We want to sell a bench demonstrator to university labs and teaching groups: soft electrohydraulic muscles that lift and lower a one-gallon jug of water. They work by electrostatic squeeze on a soft body with insulating liquid inside, so a spark shouldn't end the show. We'd build five a year. Keep parts and shop work under 1,200 euros a rig; the customer already has the amplifier and the guard.

The full jug counts as 4 kg. It is 250 mm tall and 182 mm across its corners, and has a moulded handle. I want it to travel at least 40 mm up and down, at least 1.5 times a second, with the audience seeing the muscles work from the front. Rate the rig at 14.5 kV. The amplifier goes to 20 kV and can both source and sink current; its leads end in a keyed high-voltage plug and a 4 mm earth plug. Those get tugged by hand, say 30 N. If the voltage is cut, the jug must stay up, not drop.

It runs dry and indoors inside their interlocked guard, which is 700 mm wide, 400 deep and 850 high inside, on a table with M6 holes on a 25 mm grid. One person carries the rig without the jug, so stay under 7 kg. Before it's bolted down, a 20 N push at the top of the frame mustn't tip it with the jug on. Muscles wear out, so the lab must be able to change some without scrapping or dismantling the rest.

The designer's answer:

**What the jug asks of the muscles**

1. **Loads.** The jug weighs 4 × 9.81 = 39 N. About 0.2 kg of lower clamps and hook brings the muscles' load to 41 N. I plan a 46 mm stroke at 1.85 cycles a second, which accelerates the load at 0.023 × (2π × 1.85)² = 3.1 m/s². The pull then swings between 4.2 × (9.8 − 3.1) = 28 N and 4.2 × (9.8 + 3.1) = 54 N. It never reaches zero, so the cords stay taut. I size the structure for 60 N.

2. **Voltage lowers, silicone lifts.** Each muscle is a soft capacitor with the load hung below it: silicone sheet, oil, silicone sheet, with a gel electrode on each outer side. Voltage squeezes it thinner, so it grows longer and the jug sinks. With the voltage cut, the silicone pulls the jug up, and no brake is needed. Muscles that contract under voltage would drop the jug when it is cut. After a spark, the oil flows back into the gap.

3. **Six thin muscles.** Each has two 0.5 mm sheets from a blank 60 mm wide, so 60 mm² carries 41 / 6 = 6.8 N, about 115 kPa. One muscle six times as thick would need six times the voltage for the same field, 87 kV. One six times as wide would measure 6 × 148 = 888 mm, and the guard is 700 mm wide. So the six hang one behind another.

**Keeping 14.5 kV where it belongs**

4. **Three packs of two.** Two muscles lie back to back in one pair of clamps. Their facing electrodes are live and their outer ones earthed, so no voltage stands between the two muscles and each pack shows earthed gel to its neighbours. The packs stand 28 mm apart, which leaves more than 20 mm between a live clip and the next pack's silicone. The third pack hangs 29 mm lower.

5. **The gap.** Slack, the electrodes are 0.5 + 0.3 + 0.5 = 1.3 mm apart. Clamped and loaded, that thins to 0.54 mm. At the bottom of the stroke I estimate 0.27 mm. The swing peaks at about 11.5 kV, which gives up to 48 kV/mm in the pockets' corners; a steady 14.5 kV gives about 46. Stretched film should stand about 60. A swing at 14.5 kV would give at least 48 × 14.5 / 11.5 = 61, so the drive must be limited to 11.5 kV in a swing. This must be tested.

6. **Two low pockets.** A 3 mm bonded band splits the oil space into two pockets 31 mm high. One pocket 65 mm high would have twice the oil head, and its oil would sag to the bottom.

7. **Contacts.** Gel tails pass between the screws to pads above the upper clamp. Folded copper tape lies on the pads, and crocodile clips bite on the tape. Live contacts are on the right and earthed ones on the left, 66 mm apart.

**Gripping something that soft**

8. **Screwed clamps.** A 3 mm acrylic strip presses the silicone onto a 5 mm acrylic bar. M4 nylon screws keep metal out of the field. Ten screws at about 100 N give 1,000 N of clamping against a 20 N pull per pack; the front pack's upper row has eight. Cemented clamps would be scrapped with each worn muscle. Engraved ticks set the sideways stretch of about 2.5 times.

9. **Crossbars.** At 60 N each bar puts 10 N on each upright. The bending moment is about 800 N·mm where the clip notch and a screw hole leave 5 × 16 mm less 4.5 mm, so the stress is about 4 MPa. The notch's corner raises that to about 6, against about 10 that acrylic bears for years.

**Bringing three clamps to one hook**

10. **End links and a cord V.** Two 5 mm acrylic links join the three lower bars, and a 4 mm cord hangs between them. The snap hook centres itself in the V; a rigid beam with an eye would add moving mass and need lining up. The price is an inward pull: at 31° and half of 39 N, 19.6 / tan 31° = 33 N on each link, and about 50 N at peak. I estimate 8 MPa at the link's eye at rest and 12 at peak. The links are annealed and need a proof load.

**A stand that shows the muscles and does not tip**

11. **Clear above, plywood below.** The uprights are 6 mm acrylic, which insulates and leaves the view open. Their inner faces are 236 mm apart. They stand on 300 mm pedestals, so the jug clears the base by about 95 mm at the bottom of its stroke. Solid plywood blocks would weigh about 13 kg a pair; boards with a deck and a card sleeve weigh about 2.6 kg.

12. **One base.** It is 600 × 360 mm and holds both pedestals at their spacing. With the jug on, the rig weighs 100 N, so it tips at 100 × 180 / 664 = 27 N on top of an upright. Four holes at 550 × 300 mm match the table's grid.

13. **Open slots.** The front and middle packs lift out upward. The third rises over a 4 mm lip and leaves to the rear.

**Making five a year**

- Nothing justifies a mould at this volume and price. All acrylic, plywood and card is laser-cut flat, with tenons, slots and notches to locate most pieces.
- Acrylic sheet varies in thickness, so it is gauged to within 0.3 mm, and a slot for one sheet has 0.5 mm of play.
- Silicone is cast as film and laser-cut slack. Clamps and load give it its mounted shape.
- The connector bracket is 2 mm aluminium, cut and bent once.
- Screws, clips, cord, hook, tape, connectors and jug are bought.

**Leads and supply**

- The high-voltage socket and earth post share an earthed bracket on the right deck.
- A white cable rises beside the right upright, arches over it and runs down its panel, where a clip and three red leads take over.
- Three black leads run down the left side to one return lead, taped to the base behind the pedestals.
- No lead travels with the jug.

**Assembly and service**

1. Bond electrode, rim and coat to each slack sheet. Bond the sheets in pairs, fill with oil and plug.
2. Stretch one muscle onto each pair of bars, lay the live tape on its pad, and stretch the second muscle over it. Fold the tapes, and fit strips and screws. Put the binder clips on the crossbar ends.
3. Glue the pedestals to the base, screw down the feet and cement the uprights.
4. Screw down the bracket, then fit its connectors.
5. Hang the packs, push on the end links and tie them.
6. Fit cord, hook and jug, then the leads.

To change a pack, take off the jug and leads, cut the two ties, pull the links outward and take that pack out, upward or to the rear.

**Check against the brief**

- 4 kg payload: to be tested. The crossbars see only about 6 MPa at 60 N, but the end links need a proof load, and they and the muscles a life test.
- 40 mm at 1.5 cycles a second: designed for 46 mm at 1.85; to be tested. This stroke relies on the jug's own bounce near 2 Hz. A steady 14.5 kV should lower it only about 11 mm.
- 14.5 kV: to be tested, for the field in point 5. The buyer must say whether 11.5 kV in a swing will do.
- Jug stays up without voltage: met once the muscles are discharged, as the silicone then holds it 29 mm above the stroke's bottom. The design counts on a dump relay in the amplifier's cabinet to drain them; the buyer must confirm it, or one must be added. If the cut comes in mid-swing, the jug bounces a few times before it settles.
- Carries on after a spark: to be tested. The oil recovers; a hole in a sheet may not, and could short all six until its pack is unclipped.
- View from the front: met for the front pack. It hides the middle one, and the rear one shows only below it and beside its waist.
- Guard: met, at 600 × 360 × about 750 mm.
- Dry room: open until a trial shows how long the gel stays moist under its coat.
- Table grid: met.
- Under 7 kg: 6.2 to 6.5 kg by estimate, to be weighed; if it is over, the boards get windows.
- 20 N push: met, 27 N at rest and about 23 N at the top of the swing, where the jug pulls least.
- Amplifier's plugs: the post takes the 4 mm one; we still need the high-voltage plug's type from the buyer.
- 30 N on a plug: about 20 MPa in the bracket, which yields at about 190; the screws' hold in plywood is to be tested.
- Changing muscles: met by the pack, so two at a time. The jug and end links come off, but the other packs stay hanging.
- 1,200 euros: not costed; prices and shop hours must be added up before release. Flat cutting, bought parts and the absence of moulds serve it.

Weak spots: the jug passes the pedestals with only 9 mm on each side, so a sideways swing of about 1.5° nearly touches; if it does touch, the pedestals must move apart. The clips are bare, so the rig may run only inside its guard. The surface path from live clip to earthed gel is short, 29 mm round the strip: try it at 14.5 kV, and seal it if it flashes over.

design.py (build123d, millimetres) builds the pieces and their assembly, and ends with product, the parts list, where each made piece names the folder of its shop programs. Its other words: bodies: what moves as one, the first standing still; joins: how the copies of a body hold; joints: a tree, each at 0 in the pose drawn; cables: drawn only; order: each copy with the way it comes from, and how far; show: about six seconds of the product at work; slack: loose by nature, but captive; slings: cloth or cord fast to two bodies; in_place: wound, tied or threaded where it sits; carries: the load of its use; yearly: how many are made in a year; spec: the ratings, loads, sizes and flows of such a product; turn: leaves its place by turning; drives: what moves each axis; tools: tool points with their payload. Part 1 of 2:

FILE: design.py
"""Six planar muscles, in three packs of two, that lift a gallon of water between two acrylic uprights."""

import functools
import math

from build123d import *


# Sheet stock
STAND_T = 6
BAR_T = 5
STRIP_T = 3
PLY_T = 12
CARD_T = 0.5
PLAY = 0.4  # in plywood joints, and round the contact foils
SHEET_TOL = 0.3  # cast acrylic strays by up to 1 mm, so each sheet is gauged and taken only within this
SLOT_PLAY = SHEET_TOL + 0.2  # of a sheet of acrylic in a cut slot
CORNER_R = 1

# Pedestals, centred in depth under the uprights. One base spaces them, and is so deep that it takes 27 N at the top to tip the loaded rig
BASE = (600, 360, 20)  # length, depth, corner
BASE_BOLTS = (550, 300, 6.6)  # for M6 screws on an optical table's 25 mm grid
PEDESTAL_X = 100  # from the middle of the rig to the nose
PEDESTAL_W = 180
PEDESTAL_D = 180
PEDESTAL_H = 300
NOSE_R = 60
HEEL_R = 12
SLEEVE_RIM = 6  # above the deck
RIM_Z = PEDESTAL_H + SLEEVE_RIM
SLEEVE_H = RIM_Z - PLY_T
SEAM = 0.5
DECK_SETBACK = 15
BOARD_W = PEDESTAL_W - NOSE_R - HEEL_R
BOARD_TENON = 30
BOARD_X = (PEDESTAL_W + NOSE_R - HEEL_R) / 2
CROSS_BOARD_X = (30, 150)

# Uprights
UPRIGHT_X = 118  # to the inner face
UPRIGHT_W = 75
UPRIGHT_D = 100
UPRIGHT_H = 358
UPRIGHT_FRONT = -52  # leaves a finger's room before the front binder clips
UPRIGHT_Y = UPRIGHT_FRONT + UPRIGHT_D / 2
UPRIGHT_Z = PEDESTAL_H + STAND_T
WEB_TENON = (30, 5)  # width, and length, which stops short of the deck
FINGER_NOTCH = (74, 38)  # in the outer web, for the binder clips
SLOT_LIP = 4  # keeps the rear crossbar in its slot
SLOT_R = 2
FOOT_W = 96
FOOT_SCREW_X = (30, 86)
FOOT_SCREW_PITCH = 64
FOOT_SCREW = (2.9, 16, 5.5, 2.4)  # ISO 7049 ST2.9: diameter, length, head, its height
FOOT_HOLE = 3.4
PILOT_HOLE = 2.1

# Each muscle is cast, bonded, filled and sealed as a small slack rectangle, and stretched once, when it is clamped
CAST_SHELL = 0.5
CAST_OIL = 0.3  # 1.3 mm between the electrodes
CAST_BOND = 0.22
CAST_GEL = 0.3
CAST_RIM = 0.22
CAST_COAT = 0.15
BLANK = (60, 48)  # width, and length between the clamps; the stretch draws it in to its waist
BLANK_MARGINS = (19, 7)  # beyond the upper and the lower clamp; they carry no load, and shorten as they are spread
BLANK_POCKET = (40, 40)  # over both pockets
EDGE_SPREAD = 1.75  # what is left of the sideways stretch at the upper margin's free edge

# The layers are drawn stretched, each at the even thickness that keeps its blank's volume; the margins are in truth thicker
THINNING = 2.3  # of a whole sheet
POCKET_THINNING = 2.8  # of oil and gel; bond and rim lie in the border, thin 2.1 times, and come level with them
SHELL_T = CAST_SHELL / THINNING
OIL_T = CAST_OIL / POCKET_THINNING
GEL_T = CAST_GEL / POCKET_THINNING
COAT_T = CAST_COAT / THINNING
MUSCLE_T = OIL_T + 2 * (SHELL_T + GEL_T + COAT_T)
PACK_T = 2 * MUSCLE_T  # two muscles back to back

# Muscle outline, stretched 2.5 times across at the clamps
MUSCLE_W = 148
WAIST_W = 84
WAIST_R = 40
ROW_GAP = 90  # between the screw rows, 7 mm above where the jug comes to rest
ROW_GAP_MIN = 80  # at the top of the stroke
ROW_GAP_MAX = 126
GRIP = 4  # of straight edge beyond each row
TOP_MARGIN = 20
LOW_MARGIN = 12
TOP_HORN = (50, 3)  # from the middle, and above the margin
LOW_HORN = (57, 1.5)
HORN_BASE = 6
MARGIN_SAG = 1
BORDER = 10  # bonded silicone beside the pocket
POCKET = (90, 65)  # width and height, over both
DIVIDER = 3  # bonded band between the two pockets: each is then so low that its oil wets it to the top
GEL_INSET = 1
TRACK_W = 2  # left by the filling needle
PLUG_D = 5
TAIL_W = 6
PAD = (16, 12)  # end of the tail
PAD_RISE = 12
CONTACT_X = 33
FOIL_T = COAT_T  # copper tape with its conductive adhesive
FOIL_X = 35
FOIL_W = 12
FOIL_LEG = 10.5

# Clamps: (pitch, screws) of a row, and where the tail passes between two screws
ROW = (15, 10)
FRONT_ROW = (20, 8)
TAIL_X = {ROW: 30, FRONT_ROW: 38}
SCREW = (4, 14, 8, 3.1)  # ISO 7045 M4: diameter, length, head, its height; tightened to 100 N, and locked by the silicone's spring
NUT = (7, 3.2)  # ISO 4032 M4: across flats, height
SCREW_HOLE = 4.5
STRIP_L = 177
STRIP_H = 14
END_HOLE_X = 82.5
BAR_H = 30
FRONT_BAR_H = 22
LONG_BAR_L = 360
SHORT_BAR_L = 267
SPARE_HOLES = 4
WEB_NOTCH = (STAND_T + 2, 3)  # width and depth: each crossbar drops over both inner webs, and ties them together
WEB_X = UPRIGHT_X + STAND_T / 2
TICK = (0.75, 0.3)  # width and depth of the engraved marks that the sideways stretch is set by
TICK_X = (46, 75)  # the pockets' edge and the silicone's
CLIP_NOTCH = (40, 9)  # width, and floor above the row: room for a clip's rear jaw
PACK_PITCH = 28  # 25 mm of air from a live clip to the next pack, and a finger between the binder clips
TOP_ROW_Z = 637
TIER_DROP = 29
PACKS = [(-PACK_PITCH, TOP_ROW_Z), (0, TOP_ROW_Z), (PACK_PITCH, TOP_ROW_Z - TIER_DROP)]  # depth, and height of the upper row
BAR_Y = (PACK_T + BAR_T) / 2
STRIP_Y = -(PACK_T + STRIP_T) / 2
CROSSBAR_H = (FRONT_BAR_H, BAR_H, BAR_H)

# End links
LINK_T = BAR_T  # annealed; the bridle bends it across its thickness with 33 N
LINK_X = 75.5  # to the lower bars' shoulders
LINK_PLAY = (2 * SLOT_PLAY + 0.2, 1)  # round a clamp: two sheets and the pack across, and the strip's float on its screws
LINK_RIM = 6
LINK_R = 4
LINK_EYE = 6
LOW_ROW_Z = TOP_ROW_Z - ROW_GAP
LINK_BOTTOM = -TIER_DROP - STRIP_H / 2 - LINK_PLAY[1] - LINK_RIM
LINK_EYE_Z = -30
EYE_EDGE = LINK_EYE_Z - LINK_EYE / 2 - LINK_RIM
TIE = (2.5, 1, 4)  # cable tie: width, thickness, head

# Bridle, hook and loop
BRIDLE_D = 4
BRIDLE_EYE_R = 6
BRIDLE_ANGLE = 31
KNOT = (11, 3.4, 3)  # first turn from the eye, pitch, turns
KNOT_END = 13
HOOK_D = 7  # DIN 5299 C, 7 x 70
HOOK_L = 70
HOOK_R = (9, 13)  # of the rod's middle, above and below
GATE = (4, 28)  # from the end of the upper bend, length
LOOP_D = 2
LOOP_L = 29  # from the hook's rod to the middle of the handle

# Gallon jug: height and width over flats at each turn of its wall
JUG_WALL = 0.7
JUG_PROFILE = [(0, 72), (9, 114), (45, 155), (112, 154), (144, 148), (197, 121), (224, 44)]
JUG_CORNER = (21, 44)  # at the neck and at the belly
JUG_BLEND = 14
COLLAR = (41, 236)  # diameter, top
NECK = (37, 248)  # 38-400 neck finish
CAP = (40, 11.5, 1.5)  # diameter, height, top
CAP_PITCH = 4.2
CAP_FLUTES = 36
SCOOP = [(-23, 260), (-23, 190), (-36, 132), (-120, 126)]  # the hollow behind the handle, from the side
SCOOP_R = 22
SCOOP_EDGE_R = 4
LEDGE = [(-25, 260), (-25, 205), (-16, 160), (-30, 122), (-70, 124), (-120, 140)]  # the step round the hollow's sides and lower corners
LEDGE_DEPTH = 2
SCOOP_CONE = (104, 122)  # under the neck: diameter and height of its foot
NECK_WALL = 2
HANDLE = (20, 18, 7)  # width, depth, corner
HANDLE_SEAT = (-32, 224)  # where the loop carries it
HANDLE_RUN = (20, 24)  # behind and in front of the seat
HANDLE_FOOT = (-78, 122)
HANDLE_ROOT = [(56, -84, 14), (72, -93, 29), (88, -94, 32), (106, -94, 32), (122, -92, 36), (135, -87, 25), (152, -77, 14)]  # the rib below it: height, front, width
HANDLE_R = 20
JUG_LEAN = 15
WATER_DEPTH = 214

# Clips and wiring
BINDER = (15, 9, 7.4, 0.3)  # width, jaw, spine, sheet
BINDER_WIRE = 0.9
BINDER_LEVER = (18, 3, 1.5, 3)  # to the ring, half width at the lip and at the neck, ring
BINDER_SPLAY = 8
CROC_L = 28
CROC_W = 4
SHUT_GAP = 0.2
CROC_BITE = 12  # above the row
EARTH_LEAN = (-4, 18, -25)
LIVE_LEAN = (42, 46, 36)
HV_CABLE_D = 10
RED_D = 2.2
BLACK_D = 1.6
TEST_LEAD_D = 3
HV_X = 180
HV_Y = UPRIGHT_FRONT - HV_CABLE_D / 2
HV_END_Z = 478
HV_ARCH = (705, 745)  # where the white cable begins to arch over to its socket, and its crown
HV_PIN = (2, 12)
TAPE = (22, 15, 0.2)  # across, along the cable, thickness
TAPE_Z = (500, 655)
LEAD_TAPE_AT = (200, 110)  # two tapes hold the return lead on the base, behind the pedestals
BOOT = (9, 34)  # diameter, length, as for pin, splice and band
BOOT_LEAN = 17
SPLICE = (6, 22)
BAND = (7, 17)
LEAD_TIE = (5.5, 2.5)

# The supply's connectors stand on the right deck; on the left one the same two screws hold the return lead's clips
DECK_SCREW_X = (234, 258)
DECK_SCREW_Y = 56
BRACKET = (56, 24, 44)  # width, foot, height
BRACKET_T = 2
BRACKET_X = sum(DECK_SCREW_X) / 2
BRACKET_Y = 72  # its outer face
SOCKET_X = (-10, 18)  # live and earth, from the bracket's middle
SOCKET_Z = 26
HV_THREAD = (16, 1, 14, 7.2)  # M16 x 1: diameter, pitch, length, and from the axis to its flat
HV_FLANGE = (22, 3)
HV_NOSE = (18, 16)
HV_TAIL = (14, 34)  # the cable's gland
SOCKET_NUT = (24, 8)  # ISO 4035 M16 x 1: across flats, height
POST = (11, 18, 12)  # binding post for a 4 mm plug or a fork: diameter, height, M4 stud
P_CLIP = (8, 1, 7)  # width, wall, from screw to lead

EYE_X = LINK_X + LINK_T / 2
EYE_Z = LOW_ROW_Z + LINK_EYE_Z - LINK_EYE / 2 - math.sqrt((BRIDLE_EYE_R - BRIDLE_D / 2) ** 2 - (LINK_T / 2) ** 2)
SEAT_R = (HOOK_D + BRIDLE_D) / 2
HOOK_Z = EYE_Z - EYE_X * math.tan(math.radians(BRIDLE_ANGLE)) + SEAT_R / math.cos(math.radians(BRIDLE_ANGLE))
LOOP_Z = HOOK_Z - HOOK_L + HOOK_D
LOW = (Align.CENTER, Align.MIN)
UP = (Align.CENTER, Align.CENTER, Align.MIN)


def row_x(row, more=0):
    pitch, count = row
    return [pitch * (k - (count + more - 1) / 2) for k in range(count + more)]


# ---- Muscle


def muscle_face(row):
    """The waisted outline with its two margins and screw holes; row is the upper one."""
    edge = ROW_GAP / 2
    with BuildSketch() as sketch:
        Rectangle(MUSCLE_W, ROW_GAP + 2 * GRIP)
        for way, margin, (horn_x, horn_h) in ((1, TOP_MARGIN, TOP_HORN), (-1, LOW_MARGIN, LOW_HORN)):
            root, horn = (MUSCLE_W / 2, way * (edge + GRIP)), (horn_x, way * (edge + margin + horn_h))
            with BuildLine():
                SagittaArc(root, horn, -way * MARGIN_SAG)
                Polyline(horn, (horn_x - HORN_BASE, way * (edge + margin)), (HORN_BASE - horn_x, way * (edge + margin)), (-horn[0], horn[1]))
                SagittaArc((-horn[0], horn[1]), (-root[0], root[1]), -way * MARGIN_SAG)
                Line((-root[0], root[1]), root)
            make_face()
        with GridLocations(WAIST_W + 2 * WAIST_R, 0, 2, 1):
            Circle(WAIST_R, mode=Mode.SUBTRACT)
        with Locations(*[(x, edge) for x in row_x(row)], *[(x, -edge) for x in row_x(ROW)]):
            Circle(SCREW_HOLE / 2, mode=Mode.SUBTRACT)
    return sketch.sketch


def pocket_face(inset=0):
    with BuildSketch() as sketch:
        Rectangle(POCKET[0] - 2 * inset, POCKET[1] - 2 * inset)
        with GridLocations(WAIST_W + 2 * WAIST_R, 0, 2, 1):
            Circle(WAIST_R + BORDER + inset, mode=Mode.SUBTRACT)
    return sketch.sketch


def oil_face():
    """The upper pocket; the lower one is the same, turned half round."""
    with BuildSketch() as sketch:
        add(pocket_face())
        with Locations((0, DIVIDER / 2)):
            Rectangle(*POCKET, align=LOW, mode=Mode.INTERSECT)
    return sketch.sketch


def track_face(end):
    """The filling needle's way into the upper pocket, from y = end, with the plug's bulb."""
    with BuildSketch() as sketch:
        with Locations((0, POCKET[1] / 2)):
            Rectangle(TRACK_W, end - POCKET[1] / 2, align=LOW)
        with Locations((0, POCKET[1] / 2 + PLUG_D)):
            Circle(PLUG_D / 2)
    return sketch.sketch


def electrode_face(row):
    """It covers both pockets; its tail runs up between two screws to a pad in the margin."""
    gel_top, pad_y = POCKET[1] / 2 - GEL_INSET, ROW_GAP / 2 + PAD_RISE
    with BuildSketch() as sketch:
        add(pocket_face(GEL_INSET))
        with Locations((TAIL_X[row], gel_top)):
            Rectangle(TAIL_W, pad_y - gel_top, align=LOW)
        with Locations((FOIL_X, pad_y)):
            RectangleRounded(*PAD, CORNER_R)
    return sketch.sketch


def make_shell_sheet(row=ROW):
    with BuildPart() as part:
        extrude(muscle_face(row), amount=SHELL_T / 2, both=True)
    return part.part


def make_bond_layer(row=ROW):
    with BuildPart() as part:
        with BuildSketch():
            add(muscle_face(row))
            with PolarLocations(0, 2):
                add(oil_face(), mode=Mode.SUBTRACT)
                add(track_face(ROW_GAP / 2 + TOP_MARGIN), mode=Mode.SUBTRACT)
        extrude(amount=OIL_T / 2, both=True)
    return part.part


def make_electrode(row=ROW):
    with BuildPart() as part:
        extrude(electrode_face(row), amount=GEL_T / 2, both=True)
    return part.part


def make_cover_rim(row=ROW):
    with BuildPart() as part:
        with BuildSketch():
            add(muscle_face(row))
            add(electrode_face(row), mode=Mode.SUBTRACT)
        extrude(amount=GEL_T / 2, both=True)
    return part.part


def make_cover_coat(row=ROW):
    with BuildPart() as part:
        with BuildSketch():
            add(muscle_face(row))
            with Locations((0, ROW_GAP / 2 + TOP_MARGIN)), GridLocations(2 * FOIL_X, 0, 2, 1):  # seats of the contact foils
                Rectangle(FOIL_W + 2 * PLAY, 2 * (FOIL_LEG + PLAY), mode=Mode.SUBTRACT)
        extrude(amount=COAT_T / 2, both=True)
    return part.part


def make_front_shell_sheet():
    return make_shell_sheet(FRONT_ROW)


def make_front_bond_layer():
    return make_bond_layer(FRONT_ROW)


def make_front_electrode():
    return make_electrode(FRONT_ROW)


def make_front_cover_rim():
    return make_cover_rim(FRONT_ROW)


def make_front_cover_coat():
    return make_cover_coat(FRONT_ROW)


def make_oil_fill():
    with BuildPart() as part:
        extrude(oil_face(), amount=OIL_T / 2, both=True)
    return part.part


def make_fill_plug():
    """It is cured in the slack pouch; the clamp later squeezes it, and shuts the rest of the track."""
    with BuildPart() as part:
        extrude(track_face(ROW_GAP / 2), amount=OIL_T / 2, both=True)
    return part.part


def folded_tape(span):
    """Soft tape, folded by hand over a margin's top edge at z = 0, so that it fits whatever thickness that has. The clip presses it onto the gel."""
    with BuildPart() as part:
        with BuildSketch(Plane.YZ), Locations((0, -FOIL_LEG)):
            SlotCenterToCenter(2 * FOIL_LEG, span + 2 * FOIL_T, rotation=90)
            SlotCenterToCenter(2 * FOIL_LEG, span, rotation=90, mode=Mode.SUBTRACT)
            Rectangle(FOIL_W, 2 * FOIL_LEG, align=(Align.CENTER, Align.MAX), mode=Mode.SUBTRACT)
        extrude(amount=FOIL_W / 2, both=True)
    return part.part


def make_contact_foil():
    """Live: its doubled middle lies between the two inner pads, and each end is folded out over one muscle to the clip's jaw."""
    with BuildPart() as part:
        with Locations(*[(0, way * MUSCLE_T / 2) for way in (-1, 1)]):
            add(folded_tape(MUSCLE_T - 2 * COAT_T))
    return part.part


def make_earth_foil():
    """Over the whole pack, onto both outer pads; no earthed metal lies between the muscles."""
    return folded_tape(PACK_T - 2 * COAT_T)


# ---- Clamps; the screw row lies along x


STRIP_TICKS = [(x, -STRIP_H / 2, STRIP_H / 2) for x in (-TICK_X[1], -TICK_X[0], 0, *TICK_X)]  # x, and from y to y
LOWER_BAR_TICKS = [(x, STRIP_H / 2 - BAR_H, -LOW_MARGIN - LOW_HORN[1]) for x in (-TICK_X[0], 0, TICK_X[0])]


def crossbar_ticks(height):
    return [(x, -STRIP_H / 2, height - STRIP_H / 2) for x in (-TICK_X[1], TICK_X[1])]


def tick_faces(ticks, z):
    with BuildSketch(Plane.XY.offset(z)) as sketch:
        for x, low, high in ticks:
            with Locations((x, low)):
                Rectangle(TICK[0], high - low, align=LOW)
    return sketch.sketch


def make_strip(row=ROW):
    with BuildPart() as part:
        with BuildSketch():
            RectangleRounded(STRIP_L, STRIP_H, CORNER_R)
            with Locations(*[(x, 0) for x in (*row_x(row), -END_HOLE_X, END_HOLE_X)]):
                Circle(SCREW_HOLE / 2, mode=Mode.SUBTRACT)
        extrude(amount=STRIP_T / 2, both=True)
        extrude(tick_faces(STRIP_TICKS, STRIP_T / 2), amount=-TICK[1], mode=Mode.SUBTRACT)
    return part.part


def make_front_strip():
    return make_strip(FRONT_ROW)


def crossbar(length, height, row):
    """It rests in the inner webs' slots, and its two notches straddle the webs."""
    with BuildPart() as part:
        with BuildSketch() as outline:
            with Locations((0, -STRIP_H / 2)):
                Rectangle(length, height, align=LOW)
                with GridLocations(2 * WEB_X, 0, 2, 1):
                    RectangleRounded(WEB_NOTCH[0], 2 * WEB_NOTCH[1], CORNER_R, mode=Mode.SUBTRACT)
            fillet([*outline.vertices().group_by(Axis.Y)[0], *outline.vertices().group_by(Axis.Y)[-1]], CORNER_R)
            with Locations((0, CLIP_NOTCH[1])), GridLocations(2 * FOIL_X, 0, 2, 1):
                RectangleRounded(CLIP_NOTCH[0], height, BAR_T / 2, align=LOW, mode=Mode.SUBTRACT)
            with Locations(*[(x, 0) for x in row_x(row, SPARE_HOLES)]):
                Circle(SCREW_HOLE / 2, mode=Mode.SUBTRACT)
        extrude(amount=BAR_T / 2, both=True)
        extrude(tick_faces(crossbar_ticks(height), BAR_T / 2), amount=-TICK[1], mode=Mode.SUBTRACT)
    return part.part


def make_front_crossbar():
    return crossbar(LONG_BAR_L, CROSSBAR_H[0], FRONT_ROW)


def make_middle_crossbar():
    return crossbar(LONG_BAR_L, CROSSBAR_H[1], ROW)


def make_rear_crossbar():
    return crossbar(SHORT_BAR_L, CROSSBAR_H[2], ROW)


def make_lower_bar():
    with BuildPart() as part:
        with BuildSketch() as outline:
            with Locations((0, STRIP_H / 2)):
                Rectangle(2 * LINK_X, BAR_H, align=(Align.CENTER, Align.MAX))
            fillet(outline.vertices().group_by(Axis.Y)[0], CORNER_R)
            RectangleRounded(STRIP_L, STRIP_H, CORNER_R)
            with Locations(*[(x, 0) for x in (*row_x(ROW), -END_HOLE_X, END_HOLE_X)]):
                Circle(SCREW_HOLE / 2, mode=Mode.SUBTRACT)
        extrude(amount=BAR_T / 2, both=True)
        extrude(tick_faces(LOWER_BAR_TICKS, BAR_T / 2), amount=-TICK[1], mode=Mode.SUBTRACT)
    return part.part


CLAMP_T = STRIP_T + PACK_T + BAR_T
CLAMP_Y = (BAR_T - STRIP_T) / 2


def make_end_link():
    """It spaces the three lower clamps and hangs the bridle under the middle one."""
    slot = (CLAMP_T + LINK_PLAY[0], STRIP_H + LINK_PLAY[1])
    reach, top = slot[0] / 2 + LINK_RIM, STRIP_H / 2 + LINK_RIM
    front, back = CLAMP_Y - PACK_PITCH - reach, CLAMP_Y + PACK_PITCH + reach
    with BuildPart() as part:
        with BuildSketch() as outline:
            Polygon((front, top), (front, -top - LINK_PLAY[1]), (-2 * reach, EYE_EDGE), (LINK_EYE, EYE_EDGE), (back - 2 * reach, LINK_BOTTOM), (back, LINK_BOTTOM), (back, top - TIER_DROP), (CLAMP_Y + reach, top), align=None)
            fillet(outline.vertices(), LINK_R)
            with Locations(*[(y + CLAMP_Y, z - TOP_ROW_Z - LINK_PLAY[1] / 2) for y, z in PACKS]):
                RectangleRounded(*slot, LINK_PLAY[0] / 2, mode=Mode.SUBTRACT)
            with Locations((0, LINK_EYE_Z)):
                Circle(LINK_EYE / 2, mode=Mode.SUBTRACT)
        extrude(amount=LINK_T / 2, both=True)
    return part.part


# ---- Uprights; each stands on y = 0 of its sketch


def make_panel():
    with BuildPart() as part:
        with BuildSketch() as outline:
            Rectangle(UPRIGHT_W, UPRIGHT_H, align=LOW)
            fillet(outline.vertices().group_by(Axis.Y)[-1], CORNER_R)
        extrude(amount=STAND_T / 2, both=True)
    return part.part


def web_face():
    with BuildSketch() as sketch:
        with Locations((UPRIGHT_FRONT + STAND_T, 0)):
            Rectangle(UPRIGHT_D - STAND_T, UPRIGHT_H, align=Align.MIN)
        fillet(sketch.vertices().group_by(Axis.Y)[-1].sort_by(Axis.X)[-1], STAND_T / 2)
        with Locations((UPRIGHT_Y, 0)):
            RectangleRounded(WEB_TENON[0], 2 * WEB_TENON[1], CORNER_R)
    return sketch.sketch


def make_inner_web():
    """Its slots are open, so that each pack comes out alone: the upper two upward, the third over a lip to the rear"""
    *upper, rear = [(y + BAR_Y, z - STRIP_H / 2 + WEB_NOTCH[1] - UPRIGHT_Z) for y, z in PACKS]
    slot, mouth = BAR_T + SLOT_PLAY, CROSSBAR_H[2] - WEB_NOTCH[1] + SLOT_R + SLOT_PLAY
    with BuildPart() as part:
        with BuildSketch() as outline:
            add(web_face())
            with Locations(*upper):
                Rectangle(slot, UPRIGHT_H, align=LOW, mode=Mode.SUBTRACT)
            with Locations(rear):
                Rectangle(slot, SLOT_LIP + mouth / 2, align=LOW, mode=Mode.SUBTRACT)
                with Locations((-slot / 2, SLOT_LIP)):
                    RectangleRounded(UPRIGHT_D, mouth, SLOT_R, align=Align.MIN, mode=Mode.SUBTRACT)
            tops, backs = outline.vertices().group_by(Axis.Y)[-1].sort_by(Axis.X), outline.vertices().group_by(Axis.X)[-1].sort_by(Axis.Y)
            fillet([*tops[1:-1], *backs[1:-1]], CORNER_R)
        extrude(amount=STAND_T / 2, both=True)
    return part.part


def make_outer_web():
    with BuildPart() as part:
        with BuildSketch():
            add(web_face())
            with Locations((UPRIGHT_FRONT + STAND_T, UPRIGHT_H)):
                RectangleRounded(2 * FINGER_NOTCH[0], 2 * FINGER_NOTCH[1], STAND_T, mode=Mode.SUBTRACT)
        extrude(amount=STAND_T / 2, both=True)
    return part.part


FOOT_SCREWS = [(x, way * FOOT_SCREW_PITCH / 2) for x in FOOT_SCREW_X for way in (-1, 1)]


def make_foot():
    with BuildPart() as part:
        with BuildSketch() as outline:
            Rectangle(FOOT_W, UPRIGHT_D, align=(Align.MIN, Align.CENTER))
            fillet(outline.vertices().group_by(Axis.X)[-1], STAND_T / 2)
            with Locations((STAND_T / 2, 0), (UPRIGHT_W - STAND_T / 2, 0)):
                Rectangle(STAND_T + SLOT_PLAY, WEB_TENON[0] + SLOT_PLAY, mode=Mode.SUBTRACT)
        extrude(amount=STAND_T)
        with Locations(*[(x, y, STAND_T) for x, y in FOOT_SCREWS]):
            Hole(FOOT_HOLE / 2)
    return part.part


# ---- Pedestals; the nose lies at x = 0


def pedestal_face(inset):
    with BuildSketch() as sketch:
        with Locations((PEDESTAL_W / 2, 0)):
            Rectangle(PEDESTAL_W - 2 * inset, PEDESTAL_D - 2 * inset)
        fillet(sketch.vertices().group_by(Axis.X)[0], NOSE_R - inset)
        fillet(sketch.vertices().group_by(Axis.X)[-1], HEEL_R - inset)
    return sketch.sketch


def make_sleeve():
    with BuildPart() as part:
        with BuildSketch():
            add(pedestal_face(0))
            add(pedestal_face(CARD_T), mode=Mode.SUBTRACT)
            with Locations((BOARD_X, PEDESTAL_D / 2)):
                Rectangle(SEAM, 4 * CARD_T, mode=Mode.SUBTRACT)
        extrude(amount=SLEEVE_H / 2, both=True)
    return part.part


BOARD_Y = (PEDESTAL_D - PLY_T) / 2 - CARD_T
BOARDS = [Pos(BOARD_X, way * BOARD_Y) for way in (-1, 1)] + [Pos(x, 0) * Rot(0, 0, 90) for x in CROSS_BOARD_X]
PILOTS = [(UPRIGHT_X - PEDESTAL_X + x, y) for x, y in FOOT_SCREWS] + [(x - PEDESTAL_X, DECK_SCREW_Y - UPRIGHT_Y) for x in DECK_SCREW_X]


def make_base():
    """The floor of both pedestals; its origin lies midway between them."""
    with BuildPart() as part:
        with BuildSketch():
            RectangleRounded(*BASE)
            with PolarLocations(PEDESTAL_X, 2), Locations(*BOARDS):
                Rectangle(BOARD_TENON + PLAY, PLY_T + PLAY, mode=Mode.SUBTRACT)
        extrude(amount=PLY_T)
        with Locations((0, 0, PLY_T)), GridLocations(*BASE_BOLTS[:2], 2, 2):
            Hole(BASE_BOLTS[2] / 2)
    return part.part


def make_deck():
    with BuildPart() as part:
        with BuildSketch():
            add(pedestal_face(CARD_T))
            Rectangle(2 * DECK_SETBACK, PEDESTAL_D, mode=Mode.SUBTRACT)
            with Locations(*BOARDS):
                Rectangle(BOARD_TENON + PLAY, PLY_T + PLAY, mode=Mode.SUBTRACT)
        extrude(amount=PLY_T / 2, both=True)
        with Locations(*PILOTS):
            Hole(PILOT_HOLE / 2)
    return part.part


def make_board():
    with BuildPart() as part:
        with BuildSketch():
            Rectangle(BOARD_W, PEDESTAL_H - 2 * PLY_T)
            RectangleRounded(BOARD_TENON, PEDESTAL_H, CORNER_R)
        extrude(amount=PLY_T / 2, both=True)
    return part.part


def socket_face(play):
    """The high-voltage socket's threaded barrel; its flat, on top, keeps it from turning."""
    d, _, _, flat = HV_THREAD
    with BuildSketch() as sketch:
        Circle(d / 2 + play)
        with Locations((0, flat + play)):
            Rectangle(d, d, align=LOW, mode=Mode.SUBTRACT)
    return sketch.sketch


def make_socket_bracket():
    """An angle, earthed by its post. Its outer face is y = 0, and its foot lies on z = 0, toward -y."""
    width, foot, height = BRACKET
    with BuildPart() as part:
        with BuildSketch(Plane.YZ) as section:
            Polygon((-foot, 0), (0, 0), (0, height), (-BRACKET_T, height), (-BRACKET_T, BRACKET_T), (-foot, BRACKET_T), align=None)
            fillet(section.vertices().sort_by_distance((0, 0, 0))[0], 2 * BRACKET_T)
            fillet(section.vertices().sort_by_distance((-BRACKET_T, BRACKET_T, 0))[0], BRACKET_T)
        extrude(amount=width / 2, both=True)
        fillet([*part.edges().filter_by(Axis.Y).group_by(Axis.Z)[-1], *part.edges().filter_by(Axis.Z).group_by(Axis.Y)[0]], BRACKET_T)
        with BuildSketch(Plane.XZ):
            with Locations((SOCKET_X[0], SOCKET_Z)):
                add(socket_face(PLAY / 2))
            with Locations((SOCKET_X[1], SOCKET_Z)):
                Circle(SCREW_HOLE / 2)
        extrude(amount=BRACKET_T, mode=Mode.SUBTRACT)
        with Locations(*[(x - BRACKET_X, DECK_SCREW_Y - BRACKET_Y, BRACKET_T) for x in DECK_SCREW_X]):
            Hole(FOOT_HOLE / 2)
    return part.part


# ---- Cords, hook and jug


def make_bridle():
    """A V under the hook's rod, which lies along y at the origin, with an eye and a knot at each end."""
    eye = Vector(EYE_X, 0, EYE_Z - HOOK_Z)
    down = Vector(-1, 0, 0).rotate(Axis.Y, -BRIDLE_ANGLE)
    end = eye + down * (BRIDLE_EYE_R + BRIDLE_D / 6)
    vee = eye + down * (EYE_X / math.cos(math.radians(BRIDLE_ANGLE)))
    first, pitch, turns = KNOT
    with BuildPart() as knot:
        with Locations(Plane(eye, z_dir=(0, 1, 0))):
            Torus(BRIDLE_EYE_R, BRIDLE_D / 2)
        with Locations(*[Plane(eye + down * (first + k * pitch), x_dir=(0, 1, 0), z_dir=down) for k in range(turns)]):
            Torus(0.85 * BRIDLE_D, BRIDLE_D / 2)
        with Locations(Plane(eye + down * (first + pitch / 2), z_dir=(0, -0.3, -1)), Plane(eye + down * (first + 1.5 * pitch), z_dir=(-1, -0.3, 0.1))):
            Cylinder(0.4 * BRIDLE_D, KNOT_END, align=UP)
    with BuildPart() as part:
        with BuildLine() as path:
            FilletPolyline(end, vee, (-end.X, 0, end.Z), radius=SEAT_R)
        with BuildSketch(Plane(end, x_dir=(0, 1, 0), z_dir=down)):
            Circle(BRIDLE_D / 2)
        sweep(path=path.wire())
        with PolarLocations(0, 2):
            add(knot.part)
    return part.part


HOOK_SPAN = HOOK_L - HOOK_D - sum(HOOK_R)  # between the centres of its bends
HOOK_FLARE = math.degrees(math.asin((HOOK_R[1] - HOOK_R[0]) / HOOK_SPAN))
HOOK_CENTRES = (Vector(0, -HOOK_R[0]), Vector(0, -HOOK_R[0] - HOOK_SPAN))
HOOK_SIDES = [[c + Vector(way * r, 0).rotate(Axis.Z, way * HOOK_FLARE) for c, r in zip(HOOK_CENTRES, HOOK_R)] for way in (-1, 1)]


def make_snap_hook():
    """Its spring gate is drawn shut, as part of the ring"""
    (gate_top, gate_low), (back_top, back_low) = HOOK_SIDES
    way = (gate_low - gate_top).normalized()
    with BuildPart() as part:
        with BuildLine() as path:
            ThreePointArc(gate_top, (0, 0), back_top)
            Line(back_top, back_low)
            ThreePointArc(back_low, (0, HOOK_D - HOOK_L), gate_low)
            Line(gate_low, gate_top)
        with BuildSketch(Plane(path.wire() @ 0, z_dir=path.wire() % 0)):
            Circle(HOOK_D / 2)
        sweep(path=path.wire())
        with Locations(Plane(gate_top + way * GATE[0], x_dir=(0, 0, 1), z_dir=way)):
            Cylinder(0.6 * HOOK_D, 1.5 * HOOK_D, align=UP)  # the gate's fork
            with Locations((0, 0, HOOK_D / 2)):
                Cylinder(HOOK_D / 4, 1.35 * HOOK_D, rotation=(0, 90, 0))  # its rivet
            with Locations((0, 0, GATE[1])):
                Cylinder(0.55 * HOOK_D, HOOK_D)  # its nose
    return part.part


def make_handle_loop():
    """It hangs over the hook's lower rod, at the origin, and passes under the handle."""
    top_r, (width, depth, corner) = (HOOK_D + LOOP_D) / 2, HANDLE
    side, low, bend = (width + LOOP_D) / 2, -LOOP_L - (depth + LOOP_D) / 2, corner + LOOP_D / 2
    lean = math.degrees(math.atan2(side - top_r, LOOP_L - depth / 2))
    start = Vector(top_r, 0).rotate(Axis.Z, lean)
    knee = (side, start.Y - (side - start.X) / math.tan(math.radians(lean)))
    with BuildPart() as part:
        with BuildLine() as path:
            FilletPolyline(start, knee, (side, low), (-side, low), (-side, knee[1]), (-start.X, start.Y), radius=bend)
            ThreePointArc((-start.X, start.Y), (0, top_r), start)
        with BuildSketch(Plane(path.wire() @ 0, z_dir=path.wire() % 0)):
            Circle(LOOP_D / 2)
        sweep(path=path.wire())
    return part.part


def jug_loft(inset):
    neck_w, belly_w = JUG_PROFILE[-1][1], max(w for _, w in JUG_PROFILE)
    with BuildLine() as profile:
        FilletPolyline(*[(w / 2, z + inset * (z < JUG_BLEND)) for z, w in JUG_PROFILE], radius=JUG_BLEND)
    with BuildPart() as part:
        for point in profile.wire().positions([k / 29 for k in range(30)]):
            corner = JUG_CORNER[0] + (JUG_CORNER[1] - JUG_CORNER[0]) * (2 * point.X - neck_w) / (belly_w - neck_w)
            with BuildSketch(Plane.XY.offset(point.Y)):
                RectangleRounded(2 * (point.X - inset), 2 * (point.X - inset), corner - inset, rotation=45)
        loft()
    return part.part


def jug_scoop(outline, inset):
    with BuildPart() as part:
        with BuildSketch(Plane.YZ):
            with BuildLine():
                edge = [(y + inset, z - inset) for y, z in outline]
                FilletPolyline(*edge, radius=SCOOP_R + inset)
                Polyline(edge[-1], (edge[-1][0], edge[0][1]), edge[0])
            make_face()
        extrude(amount=max(w for _, w in JUG_PROFILE), both=True)
    return part.part


@functools.cache
def jug_body(inset):
    """The jug's shape, so far inside its skin. It stands corner on, the handle toward -y."""
    seat, run = Vector(0, *HANDLE_SEAT), Vector(0, 1, 0).rotate(Axis.X, JUG_LEAN)
    with BuildPart() as ledge:
        add(jug_scoop(LEDGE, inset))
        add(jug_loft(inset + LEDGE_DEPTH), mode=Mode.SUBTRACT)
    with BuildPart() as part:
        add(jug_loft(inset))
        add(jug_scoop(SCOOP, inset), mode=Mode.SUBTRACT)
        fillet(part.edges(Select.NEW), SCOOP_EDGE_R - inset)
        add(ledge.part, mode=Mode.SUBTRACT)
        with Locations((0, 0, SCOOP_CONE[1])):
            Cone(SCOOP_CONE[0] / 2 - inset, NECK[0] / 2 - inset, JUG_PROFILE[-1][0] - SCOOP_CONE[1] - inset, align=UP)
        with Locations((0, 0, JUG_PROFILE[-2][0])):
            Cylinder(COLLAR[0] / 2 - inset, COLLAR[1] - JUG_PROFILE[-2][0] - inset, align=UP)
            Cylinder(NECK[0] / 2 - inset * NECK_WALL / JUG_WALL, NECK[1] - JUG_PROFILE[-2][0], align=UP)
        with BuildLine() as path:
            FilletPolyline(seat + run * HANDLE_RUN[0], seat - run * HANDLE_RUN[1], (0, *HANDLE_FOOT), radius=HANDLE_R)
        with BuildSketch(Plane(path.wire() @ 0, x_dir=(1, 0, 0), z_dir=path.wire() % 0)):
            RectangleRounded(HANDLE[0] - 2 * inset, HANDLE[1] - 2 * inset, HANDLE[2] - inset)
        sweep(path=path.wire())
        for z, front, width in HANDLE_ROOT:
            with BuildSketch(Plane.XY.offset(z)), Locations((0, front + inset)):
                RectangleRounded(width - 2 * inset, 0.75 * width - 2 * inset, 0.3 * width - inset, align=LOW)
        loft()
    return part.part


def make_jug():
    with BuildPart() as part:
        add(jug_body(0))
        add(jug_body(JUG_WALL), mode=Mode.SUBTRACT)
    return part.part


def make_water():
    with BuildPart() as part:
        add(jug_body(JUG_WALL + 0.1))
        split(bisect_by=Plane((0, 0, WATER_DEPTH), z_dir=Vector(0, 0, 1).rotate(Axis.X, JUG_LEAN)), keep=Keep.BOTTOM)
    return part.part


def make_cap():
    """The inside of its top lies at z = 0."""
    d, height, top = CAP
    with BuildPart() as part:
        with Locations((0, 0, top - height)):
            Cylinder(d / 2, height, align=UP)
        fillet(part.edges().group_by(Axis.Z)[-1], 1)
        with Locations((0, 0, top - height)):
            Cylinder(NECK[0] / 2, height - top, align=UP, mode=Mode.SUBTRACT)
            with PolarLocations(d / 2, CAP_FLUTES):
                Box(0.8, 1.4, height - top, align=UP, mode=Mode.SUBTRACT)
    return part.part


# ---- Bought small parts


def make_screw():
    d, length, head, height = SCREW
    with BuildPart() as part:
        with BuildSketch(Plane.XZ):
            with BuildLine():
                Polyline((0.6 * head / 2, height), (0, height), (0, -length), (d / 2 - 0.5, -length), (d / 2, 0.5 - length), (d / 2, 0), (head / 2, 0), (head / 2, 0.45 * height))
                SagittaArc((head / 2, 0.45 * height), (0.6 * head / 2, height), -0.25)
            make_face()
        revolve(axis=Axis.Z)
        with Locations((0, 0, height)), PolarLocations(0, 2, angular_range=180):
            Box(d, d / 4, height, mode=Mode.SUBTRACT)
    return part.part


def make_nut(size=NUT, d=SCREW[0]):
    with BuildPart() as part:
        with BuildSketch():
            RegularPolygon(size[0] / 2, 6, major_radius=False)
            Circle(d / 2, mode=Mode.SUBTRACT)
        extrude(amount=size[1])
    return part.part


def make_post_nut():
    return make_nut()


def make_socket_nut():
    return make_nut(SOCKET_NUT, HV_THREAD[0])


def make_foot_screw():
    """A pan head, since a countersunk one would wedge the acrylic apart."""
    d, length, head, height = FOOT_SCREW
    with BuildPart() as part:
        with BuildSketch(Plane.XZ):
            Polygon((0, height), (0, -length), (0.1 * d, -length), (d / 2, 0.8 * d - length), (d / 2, 0), (head / 2, 0), (head / 2, 0.55 * height), (0.33 * head, height), align=None)
        revolve(axis=Axis.Z)
        with Locations((0, 0, height)), PolarLocations(0, 2, angular_range=180):
            Box(d, d / 4, height, mode=Mode.SUBTRACT)
    return part.part


def make_cable_tie():
    """Through the end holes of both upper-tier clamps and back over them; its head keeps the end link on its shoulders."""
    width, thick, head = TIE
    low, span = math.sqrt(SCREW_HOLE**2 - width**2) / 2, PACK_PITCH + CLAMP_T
    with BuildPart() as part:
        with BuildSketch(Plane.YZ):
            with Locations((0, (low + STRIP_H / 2) / 2)):
                RectangleRounded(span + 2 * thick, STRIP_H / 2 - low + 2 * thick, 1.2 * thick)
                Rectangle(span, STRIP_H / 2 - low, mode=Mode.SUBTRACT)
        extrude(amount=width / 2, both=True)
        with Locations((0, (head - span) / 2, STRIP_H / 2)):
            Box(head, head, head, align=UP)
            Box(width, thick, 2 * head, align=UP)
    return part.part


CURL_R = BINDER_WIRE / 2 + BINDER[3]
CURL_AT = (-BINDER[1] + CURL_R, BAR_T / 2 + CURL_R)


def make_binder_clip():
    """It grips the end of a bar, which lies at x = 0."""
    width, _, spine, sheet = BINDER
    lip = (CURL_AT[0], BAR_T / 2 + sheet / 2)
    with BuildPart() as part:
        with BuildSketch():
            Polygon((lip[0], BAR_T / 2), (0, spine / 2 - sheet), (0, sheet - spine / 2), (lip[0], -BAR_T / 2), (lip[0], -BAR_T / 2 - sheet), (sheet, -spine / 2), (sheet, spine / 2), (lip[0], BAR_T / 2 + sheet), align=None)
        extrude(amount=width / 2, both=True)
        curl = width / 2 - BINDER_LEVER[1] - BINDER_WIRE
        with Locations(*[(CURL_AT[0], y * CURL_AT[1], z * (width - curl) / 2) for y in (-1, 1) for z in (-1, 1)]):
            Cylinder(CURL_R - 0.02, curl)
            Cylinder(BINDER_WIRE / 2, curl, mode=Mode.SUBTRACT)
    return part.part


def make_binder_lever():
    """A wire keyhole whose ends, along y, turn in the clip's curls."""
    length, root, neck, ring = BINDER_LEVER
    end = BINDER[0] / 2 - 1
    with BuildPart() as part:
        with BuildLine() as path:
            FilletPolyline((0, end), (0, root), (length - 1.5 * ring, neck), (length - ring / 3, ring), (length + ring, ring), (length + ring, -ring), (length - ring / 3, -ring), (length - 1.5 * ring, -neck), (0, -root), (0, -end), radius=[0.7, 2, 2, 2.2, 2.2, 2, 2, 0.7])
        with BuildSketch(Plane(path.wire() @ 0, z_dir=path.wire() % 0)):
            Circle(BINDER_WIRE / 2)
        sweep(path=path.wire())
    return part.part


def make_crocodile_clip(gap=PACK_T):
    """Its tip lies at the origin and its solder barrel up z; the jaws are open along y."""
    jaw, hinge, half = 0.5 * CROC_L, 0.6 * CROC_L, gap / 2
    teeth = [(half + 0.7 * (k % 2), 1.2 * k) for k in range(7)]
    with BuildPart() as part:
        for way, tail in ((1, [(1.5, CROC_L - 4), (0.5, CROC_L - 4)]), (-1, [(4.6, CROC_L - 2), (3.8, CROC_L - 2)])):
            with BuildSketch(Plane.YZ):
                outline = [*teeth, (half + 0.7, 8.4), (half + 0.7, jaw), (1.6, hinge), *tail[::-1], (3.4, hinge), (half + 2, jaw - 2), (half + 0.9, 0)]
                Polygon(*[(way * y, z) for y, z in outline[::-way]], align=None)
            extrude(amount=CROC_W / 2, both=True)
        with Locations((0, 0, hinge)):
            Cylinder(2.4, CROC_W + 0.6, rotation=(0, 90, 0))
        with Locations((0, 0, CROC_L - 6)):
            Cylinder(1.7, 6, align=UP)
    return part.part


def make_spare_clip():
    return make_crocodile_clip(SHUT_GAP)


def make_splice():
    with BuildPart() as part:
        Cylinder(SPLICE[0] / 2, SPLICE[1], align=UP)
        chamfer(part.edges().filter_by(GeomType.CIRCLE), SPLICE[0] / 8)
    return part.part


def make_tape_band():
    with BuildPart() as part:
        Cylinder(BAND[0] / 2, BAND[1])
        Hole(BAND[0] / 2 - 3 * TAPE[2])
    return part.part


def make_lead_tie():
    with BuildPart() as part:
        Cylinder(LEAD_TIE[0] / 2, LEAD_TIE[1])
        Hole(LEAD_TIE[0] / 2 - TIE[1])
    return part.part


def make_cable_tape(d=HV_CABLE_D):
    """A strip of tape over a cable, stuck down on both sides along y = 0."""
    across, along, thick = TAPE
    with BuildPart() as part:
        with BuildSketch():
            Rectangle(across, thick, align=(Align.CENTER, Align.MAX))
            SlotCenterToCenter(d, d + 2 * thick, rotation=90)
            SlotCenterToCenter(d, d, rotation=90, mode=Mode.SUBTRACT)
            Rectangle(across, across, align=LOW, mode=Mode.SUBTRACT)
        extrude(amount=along / 2, both=True)
    return part.part


def make_lead_tape():
    return make_cable_tape(TEST_LEAD_D)


def make_lead_clip():
    """A P-clip. Its screw stands at the origin, and the lead runs along x."""
    width, wall, reach = P_CLIP
    with BuildPart() as part:
        with BuildSketch(Plane.YZ):
            with Locations((reach, 0)):
                Rectangle(reach + width / 2, 2 * wall, align=(Align.MAX, Align.MIN))
            with Locations((reach, wall + TEST_LEAD_D / 2)):
                Circle(TEST_LEAD_D / 2 + wall)
                Circle(TEST_LEAD_D / 2, mode=Mode.SUBTRACT)
        extrude(amount=width / 2, both=True)
        Hole(FOOT_HOLE / 2)
    return part.part


def make_hv_socket():
    """Its flange bears on z = 0. The plug enters down z, along a key, and the contact lies deep inside."""
    with BuildPart() as part:
        Cylinder(HV_FLANGE[0] / 2, HV_FLANGE[1], align=UP)
        Cylinder(HV_NOSE[0] / 2, HV_NOSE[1], align=UP)
        extrude(socket_face(0), amount=-HV_THREAD[2])
        with Locations((0, 0, -HV_TAIL[1])):
            Cylinder(HV_TAIL[0] / 2, HV_TAIL[1], align=UP)
        chamfer([part.edges().sort_by(Axis.Z)[k] for k in (0, -1)], CORNER_R)
        with Locations((0, 0, HV_NOSE[1])):
            Hole(HV_CABLE_D / 2, HV_NOSE[1] + HV_THREAD[2])
            with Locations((0, HV_CABLE_D / 2)):
                Box(HV_PIN[0], HV_PIN[0], HV_NOSE[1], mode=Mode.SUBTRACT)
    return part.part


def make_hv_pin():
    """Crimped on the white cable's core; it points down from the origin."""
    with BuildPart() as part:
        Cylinder(HV_PIN[0] / 2, HV_PIN[1], align=(Align.CENTER, Align.CENTER, Align.MAX))
        Cylinder(HV_PIN[0], HV_PIN[0], align=(Align.CENTER, Align.CENTER, Align.MAX))
    return part.part


def make_insulated_clip():
    """A crocodile clip in its vinyl boot. The jaws close on the pin at the origin, and the lead leaves down z."""
    d, length = BOOT
    with BuildPart() as part:
        with BuildSketch(Plane.XZ):
            with BuildLine():
                side = Spline((0.25 * d, 0), (0.45 * d, -0.3 * length), (d / 2, -0.55 * length), (0.3 * d, -0.8 * length), (0.22 * d, -length))
                Polyline(side @ 1, (0, -length), (0, 0), side @ 0)
            make_face()
        revolve(axis=Axis.Z)
        with Locations(Rot(0, BOOT_LEAN, 0)):
            Cylinder(HV_PIN[0] / 2, HV_PIN[1] - 2 * HV_PIN[0], mode=Mode.SUBTRACT)
    return part.part


def make_earth_post():
    """Its collar bears on z = 0."""
    d, height, stud = POST
    with BuildPart() as part:
        Cylinder(d / 2, height / 6, align=UP)
        with Locations((0, 0, height / 3)):
            Cylinder(d / 2, 2 * height / 3, align=UP)
        chamfer(part.edges().sort_by(Axis.Z)[-1], CORNER_R)
        Cylinder(0.3 * d, height, align=UP)
        Cylinder(SCREW[0] / 2, 2 * stud)
        with Locations((0, 0, height)):
            Hole(SCREW[0] / 2, height - SCREW[0] / 2)
    return part.part


# ---- Places

FRONT = Rot(90, 0, 0)  # a flat piece, seen from the front
SIDE = Rot(0, 0, 90) * FRONT  # and from the side
HANDS = (Rot(0, 0, 180), Rot(0, 0, 0))  # left, right
WAYS = (-1, 1)


def layers(packs, offset):
    """Places of a layer that lies so far from the oil: pack by pack, muscle by muscle, the outer face first.
    Outer layers have their tail on the left, inner ones on the right."""
    return [Pos(0, y + way * (MUSCLE_T / 2 + face * offset), z - ROW_GAP / 2) * HANDS[face < 0] * FRONT for y, z in packs for way in WAYS for face in ((1, -1) if offset else (0,))]


def screws(depth):
    """Pack by pack, the upper row and then the lower."""
    return [Pos(x, y + depth, z - drop) * FRONT for k, (y, z) in enumerate(PACKS) for drop, row in ((0, ROW if k else FRONT_ROW), (ROW_GAP, ROW)) for x in row_x(row)]

SHELL_AT = (OIL_T + SHELL_T) / 2
GEL_AT = OIL_T / 2 + SHELL_T + GEL_T / 2
COAT_AT = (MUSCLE_T - COAT_T) / 2
PEDESTALS = [Pos(way * PEDESTAL_X, UPRIGHT_Y, PEDESTAL_H / 2) * Rot(0, 90 - 90 * way, 0) for way in WAYS]
FEET = [Pos(way * UPRIGHT_X, UPRIGHT_Y, PEDESTAL_H) * hand for way, hand in zip(WAYS, HANDS)]
BINDERS = [[Pos(way * length / 2, y + BAR_Y, z + (height - STRIP_H) / 2) * hand for way, hand in zip(WAYS, HANDS)] for (y, z), length, height in zip(PACKS, (LONG_BAR_L, LONG_BAR_L, SHORT_BAR_L), CROSSBAR_H)]
BINDERS = [BINDERS[0][0], BINDERS[2][0], BINDERS[0][1], BINDERS[2][1], *BINDERS[1]]  # blue, red, yellow
LEVERS = [Pos(CURL_AT[0], way * CURL_AT[1]) * Rot(0, 0, way * BINDER_SPLAY) * FRONT for way in WAYS]
EARTH_CLIPS = [Pos(-CONTACT_X, y, z + CROC_BITE) * Rot(0, lean, 0) for (y, z), lean in zip(PACKS, EARTH_LEAN)]
LIVE_CLIPS = [Pos(CONTACT_X, y, z + CROC_BITE) * Rot(0, lean, 0) for (y, z), lean in zip(PACKS, LIVE_LEAN)]
SPARE_CLIPS = [Pos(x, y, z) * Rot(0, lean, 0) for x, y, z, lean in ((161, -9, 573, -26), (157, 3, 570, 14), (166, 15, 577, -6))]
BOOT_AT = Pos(HV_X, HV_Y, HV_END_Z - HV_PIN[1] * 2 / 3) * Rot(0, -BOOT_LEAN, 0)
LIVE_SPLICE = Pos(181, -59, 362) * Rot(0, -18, 0)
EARTH_SPLICE = Pos(-131, 14, 394) * Rot(0, -8, 0)
BAND_AT = Pos(179, HV_Y - (HV_CABLE_D + BAND[0]) / 2 - 1, 536)
HEEL_X = PEDESTAL_X + PEDESTAL_W
LEAD_TIE_AT = Pos(-98, 5, 678) * Rot(0, 72, 0)
BRACKET_AT = Pos(BRACKET_X, BRACKET_Y, PEDESTAL_H)
SOCKET_AT, POST_AT = [BRACKET_AT * Pos(x, 0, SOCKET_Z) * HANDS[0] * FRONT for x in SOCKET_X]
BEHIND = Pos(0, 0, -BRACKET_T) * Rot(180, 0, 0)  # a nut on the bracket's inner face
DECK_SCREWS = [Pos(way * x, DECK_SCREW_Y, PEDESTAL_H) for way in WAYS for x in DECK_SCREW_X]
POCKETS = [at * turn for at in layers(PACKS, 0) for turn in HANDS[::-1]]  # muscle by muscle, the upper first
JUG_AT = Pos(0, 0, LOOP_Z - LOOP_L) * Rot(-JUG_LEAN, 0, 0) * Pos(0, -HANDLE_SEAT[0], -HANDLE_SEAT[1])

if __name__ == "__main__":
    shell, bond, electrode, rim, coat = make_shell_sheet(), make_bond_layer(), make_electrode(), make_cover_rim(), make_cover_coat()
    front_shell, front_bond, front_electrode = make_front_shell_sheet(), make_front_bond_layer(), make_front_electrode()
    front_rim, front_coat, oil, plug = make_front_cover_rim(), make_front_cover_coat(), make_oil_fill(), make_fill_plug()
    foil, earth_foil, strip, lower_bar, link = make_contact_foil(), make_earth_foil(), make_strip(), make_lower_bar(), make_end_link()
    panel, inner_web, outer_web, foot = make_panel(), make_inner_web(), make_outer_web(), make_foot()
    deck, board, sleeve = make_deck(), make_board(), make_sleeve()
    screw, nut, foot_screw, tie = make_screw(), make_nut(), make_foot_screw(), make_cable_tie()
    binder, lever, croc, spare = make_binder_clip(), make_binder_lever(), make_crocodile_clip(), make_spare_clip()
    splice, tape, lead_tape, lead_clip = make_splice(), make_cable_tape(), make_lead_tape(), make_lead_clip()
    assembly = Compound(children=[
        Pos(0, UPRIGHT_Y, 0) * make_base(),  # Base-1
        *[at * place * FRONT * board for at in PEDESTALS for place in BOARDS],  # Board
        *[at * Pos(0, 0, way * (PEDESTAL_H - PLY_T) / 2) * deck for way, at in zip(WAYS, PEDESTALS)],  # Deck
        *[Pos(0, 0, (PLY_T + SLEEVE_RIM) / 2) * at * sleeve for at in PEDESTALS],  # Sleeve
        *[at * foot for at in FEET],  # Foot
        *[at * Pos(x, y, STAND_T) * foot_screw for at in FEET for x, y in FOOT_SCREWS],  # Foot screw
        *[at * Pos(0, 0, BRACKET_T) * foot_screw for at in DECK_SCREWS],  # Foot screw
        *[Pos(way * WEB_X, 0, UPRIGHT_Z) * SIDE * inner_web for way in WAYS],  # Inner web
        *[Pos(way * (UPRIGHT_X + UPRIGHT_W - STAND_T / 2), 0, UPRIGHT_Z) * SIDE * outer_web for way in WAYS],  # Outer web
        *[Pos(way * (UPRIGHT_X + UPRIGHT_W / 2), UPRIGHT_FRONT + STAND_T / 2, UPRIGHT_Z) * FRONT * panel for way in WAYS],  # Panel
        Pos(0, PACKS[0][0] + BAR_Y, PACKS[0][1]) * FRONT * make_front_crossbar(),  # Front crossbar-1
        Pos(0, PACKS[1][0] + BAR_Y, PACKS[1][1]) * FRONT * make_middle_crossbar(),  # Middle crossbar-1
        Pos(0, PACKS[2][0] + BAR_Y, PACKS[2][1]) * FRONT * make_rear_crossbar(),  # Rear crossbar-1
        *[Pos(0, y + BAR_Y, z - ROW_GAP) * FRONT * lower_bar for y, z in PACKS],  # Lower bar
        Pos(0, PACKS[0][0] + STRIP_Y, PACKS[0][1]) * FRONT * make_front_strip(),  # Front strip-1
        *[Pos(0, y + STRIP_Y, z - ROW_GAP) * FRONT * strip for y, z in PACKS],  # Strip
        *[Pos(0, y + STRIP_Y, z) * FRONT * strip for y, z in PACKS[1:]],  # Strip
        *[at * front_shell for at in layers(PACKS[:1], SHELL_AT)],  # Front shell sheet
        *[at * front_bond for at in layers(PACKS[:1], 0)],  # Front bond layer
        *[at * front_electrode for at in layers(PACKS[:1], GEL_AT)],  # Front electrode
        *[at * front_rim for at in layers(PACKS[:1], GEL_AT)],  # Front cover rim
        *[at * front_coat for at in layers(PACKS[:1], COAT_AT)],  # Front cover coat
        *[at * shell for at in layers(PACKS[1:], SHELL_AT)],  # Shell sheet
        *[at * bond for at in layers(PACKS[1:], 0)],  # Bond layer
        *[at * electrode for at in layers(PACKS[1:], GEL_AT)],  # Electrode
        *[at * rim for at in layers(PACKS[1:], GEL_AT)],  # Cover rim
        *[at * coat for at in layers(PACKS[1:], COAT_AT)],  # Cover coat
        *[at * oil for at in POCKETS],  # Oil fill
        *[at * plug for at in POCKETS],  # Fill plug
        *[Pos(FOIL_X, y, z + TOP_MARGIN) * foil for y, z in PACKS],  # Contact foil
        *[Pos(-FOIL_X, y, z + TOP_MARGIN) * earth_foil for y, z in PACKS],  # Earth foil
        *[at * screw for at in screws(-PACK_T / 2 - STRIP_T)],  # Screw
        *[at * nut for at in screws(PACK_T / 2 + BAR_T + NUT[1])],  # Nut
        *[Pos(way * EYE_X, 0, LOW_ROW_Z) * SIDE * link for way in WAYS],  # End link
        *[Pos(way * END_HOLE_X, CLAMP_Y - PACK_PITCH / 2, LOW_ROW_Z) * tie for way in WAYS],  # Cable tie
        *[at * binder for at in BINDERS[:2]],  # Blue binder clip
        *[at * binder for at in BINDERS[2:4]],  # Red binder clip
        *[at * binder for at in BINDERS[4:]],  # Yellow binder clip
        *[at * place * lever for at in BINDERS for place in LEVERS],  # Binder lever
        *[at * croc for at in EARTH_CLIPS + LIVE_CLIPS],  # Crocodile clip
        *[at * spare for at in SPARE_CLIPS],  # Spare clip
        *[at * splice for at in (EARTH_SPLICE, LIVE_SPLICE)],  # Splice
        BAND_AT * make_tape_band(),  # Tape band-1
        *[Pos(HV_X, UPRIGHT_FRONT, z) * tape for z in TAPE_Z],  # Cable tape
        LEAD_TIE_AT * make_lead_tie(),  # Lead tie-1
        *[at * lead_clip for at in DECK_SCREWS[:2]],  # Lead clip
        *[Pos(way * LEAD_TAPE_AT[0], LEAD_TAPE_AT[1], PLY_T) * Rot(0, 0, 90) * Rot(-90, 0, 0) * lead_tape for way in WAYS],  # Lead tape
        BRACKET_AT * make_socket_bracket(),  # Socket bracket-1
        SOCKET_AT * make_hv_socket(),  # HV socket-1
        SOCKET_AT * BEHIND * make_socket_nut(),  # Socket nut-1
        POST_AT * make_earth_post(),  # Earth post-1
        POST_AT * BEHIND * make_post_nut(),  # Post nut-1
        Pos(HV_X, HV_Y, HV_END_Z) * make_hv_pin(),  # HV pin-1
        BOOT_AT * make_insulated_clip(),  # Insulated clip-1
        Pos(0, 0, HOOK_Z) * make_bridle(),  # Bridle-1
        Pos(0, 0, HOOK_Z) * SIDE * make_snap_hook(),  # Snap hook-1
        Pos(0, 0, LOOP_Z) * FRONT * make_handle_loop(),  # Handle loop-1
        JUG_AT * make_jug(),  # Jug-1
        JUG_AT * make_water(),  # Water-1
        JUG_AT * Pos(0, 0, NECK[1]) * make_cap(),  # Cap-1
    ])


# ---- The product


def copies(name, count, first=1):
    return [f"{name}-{k}" for k in range(first, first + count)]


def layer_copies(name, muscle, count):
    """The copies of a layer in one of the six muscles, the outer one first."""
    return copies(f"Front {name}", count, muscle * count + 1) if muscle < 2 else copies(name.capitalize(), count, (muscle - 2) * count + 1)


def row_copies(name, pack, lower):
    first = 1 if pack == 0 else 1 + FRONT_ROW[1] + ROW[1] * (2 * pack - 1)
    upper = ROW[1] if pack else FRONT_ROW[1]
    return copies(name, ROW[1], first + upper) if lower else copies(name, upper, first)


def muscle_copies(*layers):
    """The copies of these layers in all six muscles."""
    return [copy for muscle in range(6) for name in layers for copy in layer_copies(name, muscle, 1 if name == "bond layer" else 2)]


def bonds(muscle):
    """The faces of a muscle that are cured together."""
    shell, gel, rim, coat = (layer_copies(name, muscle, 2) for name in ("shell sheet", "electrode", "cover rim", "cover coat"))
    bond = layer_copies("bond layer", muscle, 1)
    plugs = [(plug, sheet) for plug in copies("Fill plug", 2, 2 * muscle + 1) for sheet in shell]
    pairs = [*zip(bond * 2, shell), *zip(gel, shell), *zip(rim, shell), *zip(coat, rim), *plugs]
    return [[*pair, "glue"] for pair in pairs]


def put(names, way, travel):
    return {"put": [names] if isinstance(names, str) else names, "from": list(way), "travel": travel}


def muscle_groups(muscle):
    """All slack: each sheet gets its electrode and cover, and the two are bonded round the pockets.
    Along each track a syringe draws out the air and doses the oil; the track is wiped dry and plugged."""
    out, back = (0, WAYS[muscle % 2], 0), (0, -WAYS[muscle % 2], 0)
    sheets = [{"group": f"{side} sheet {muscle + 1}",
               "steps": [put(layer_copies(name, muscle, 2)[k], way, 5) for name in ("shell sheet", "electrode", "cover rim", "cover coat")]}
              for k, (side, way) in enumerate((("outer", out), ("inner", back)))]
    steps = [{"put": [f"@inner sheet {muscle + 1}"]}, put(layer_copies("bond layer", muscle, 1), out, 5), put(f"@outer sheet {muscle + 1}", out, 5),
             *[{"put": copies(name, 2, 2 * muscle + 1), "in_place": "poured"} for name in ("Oil fill", "Fill plug")]]
    return [*sheets, {"group": f"muscle {muscle + 1}", "steps": steps}]
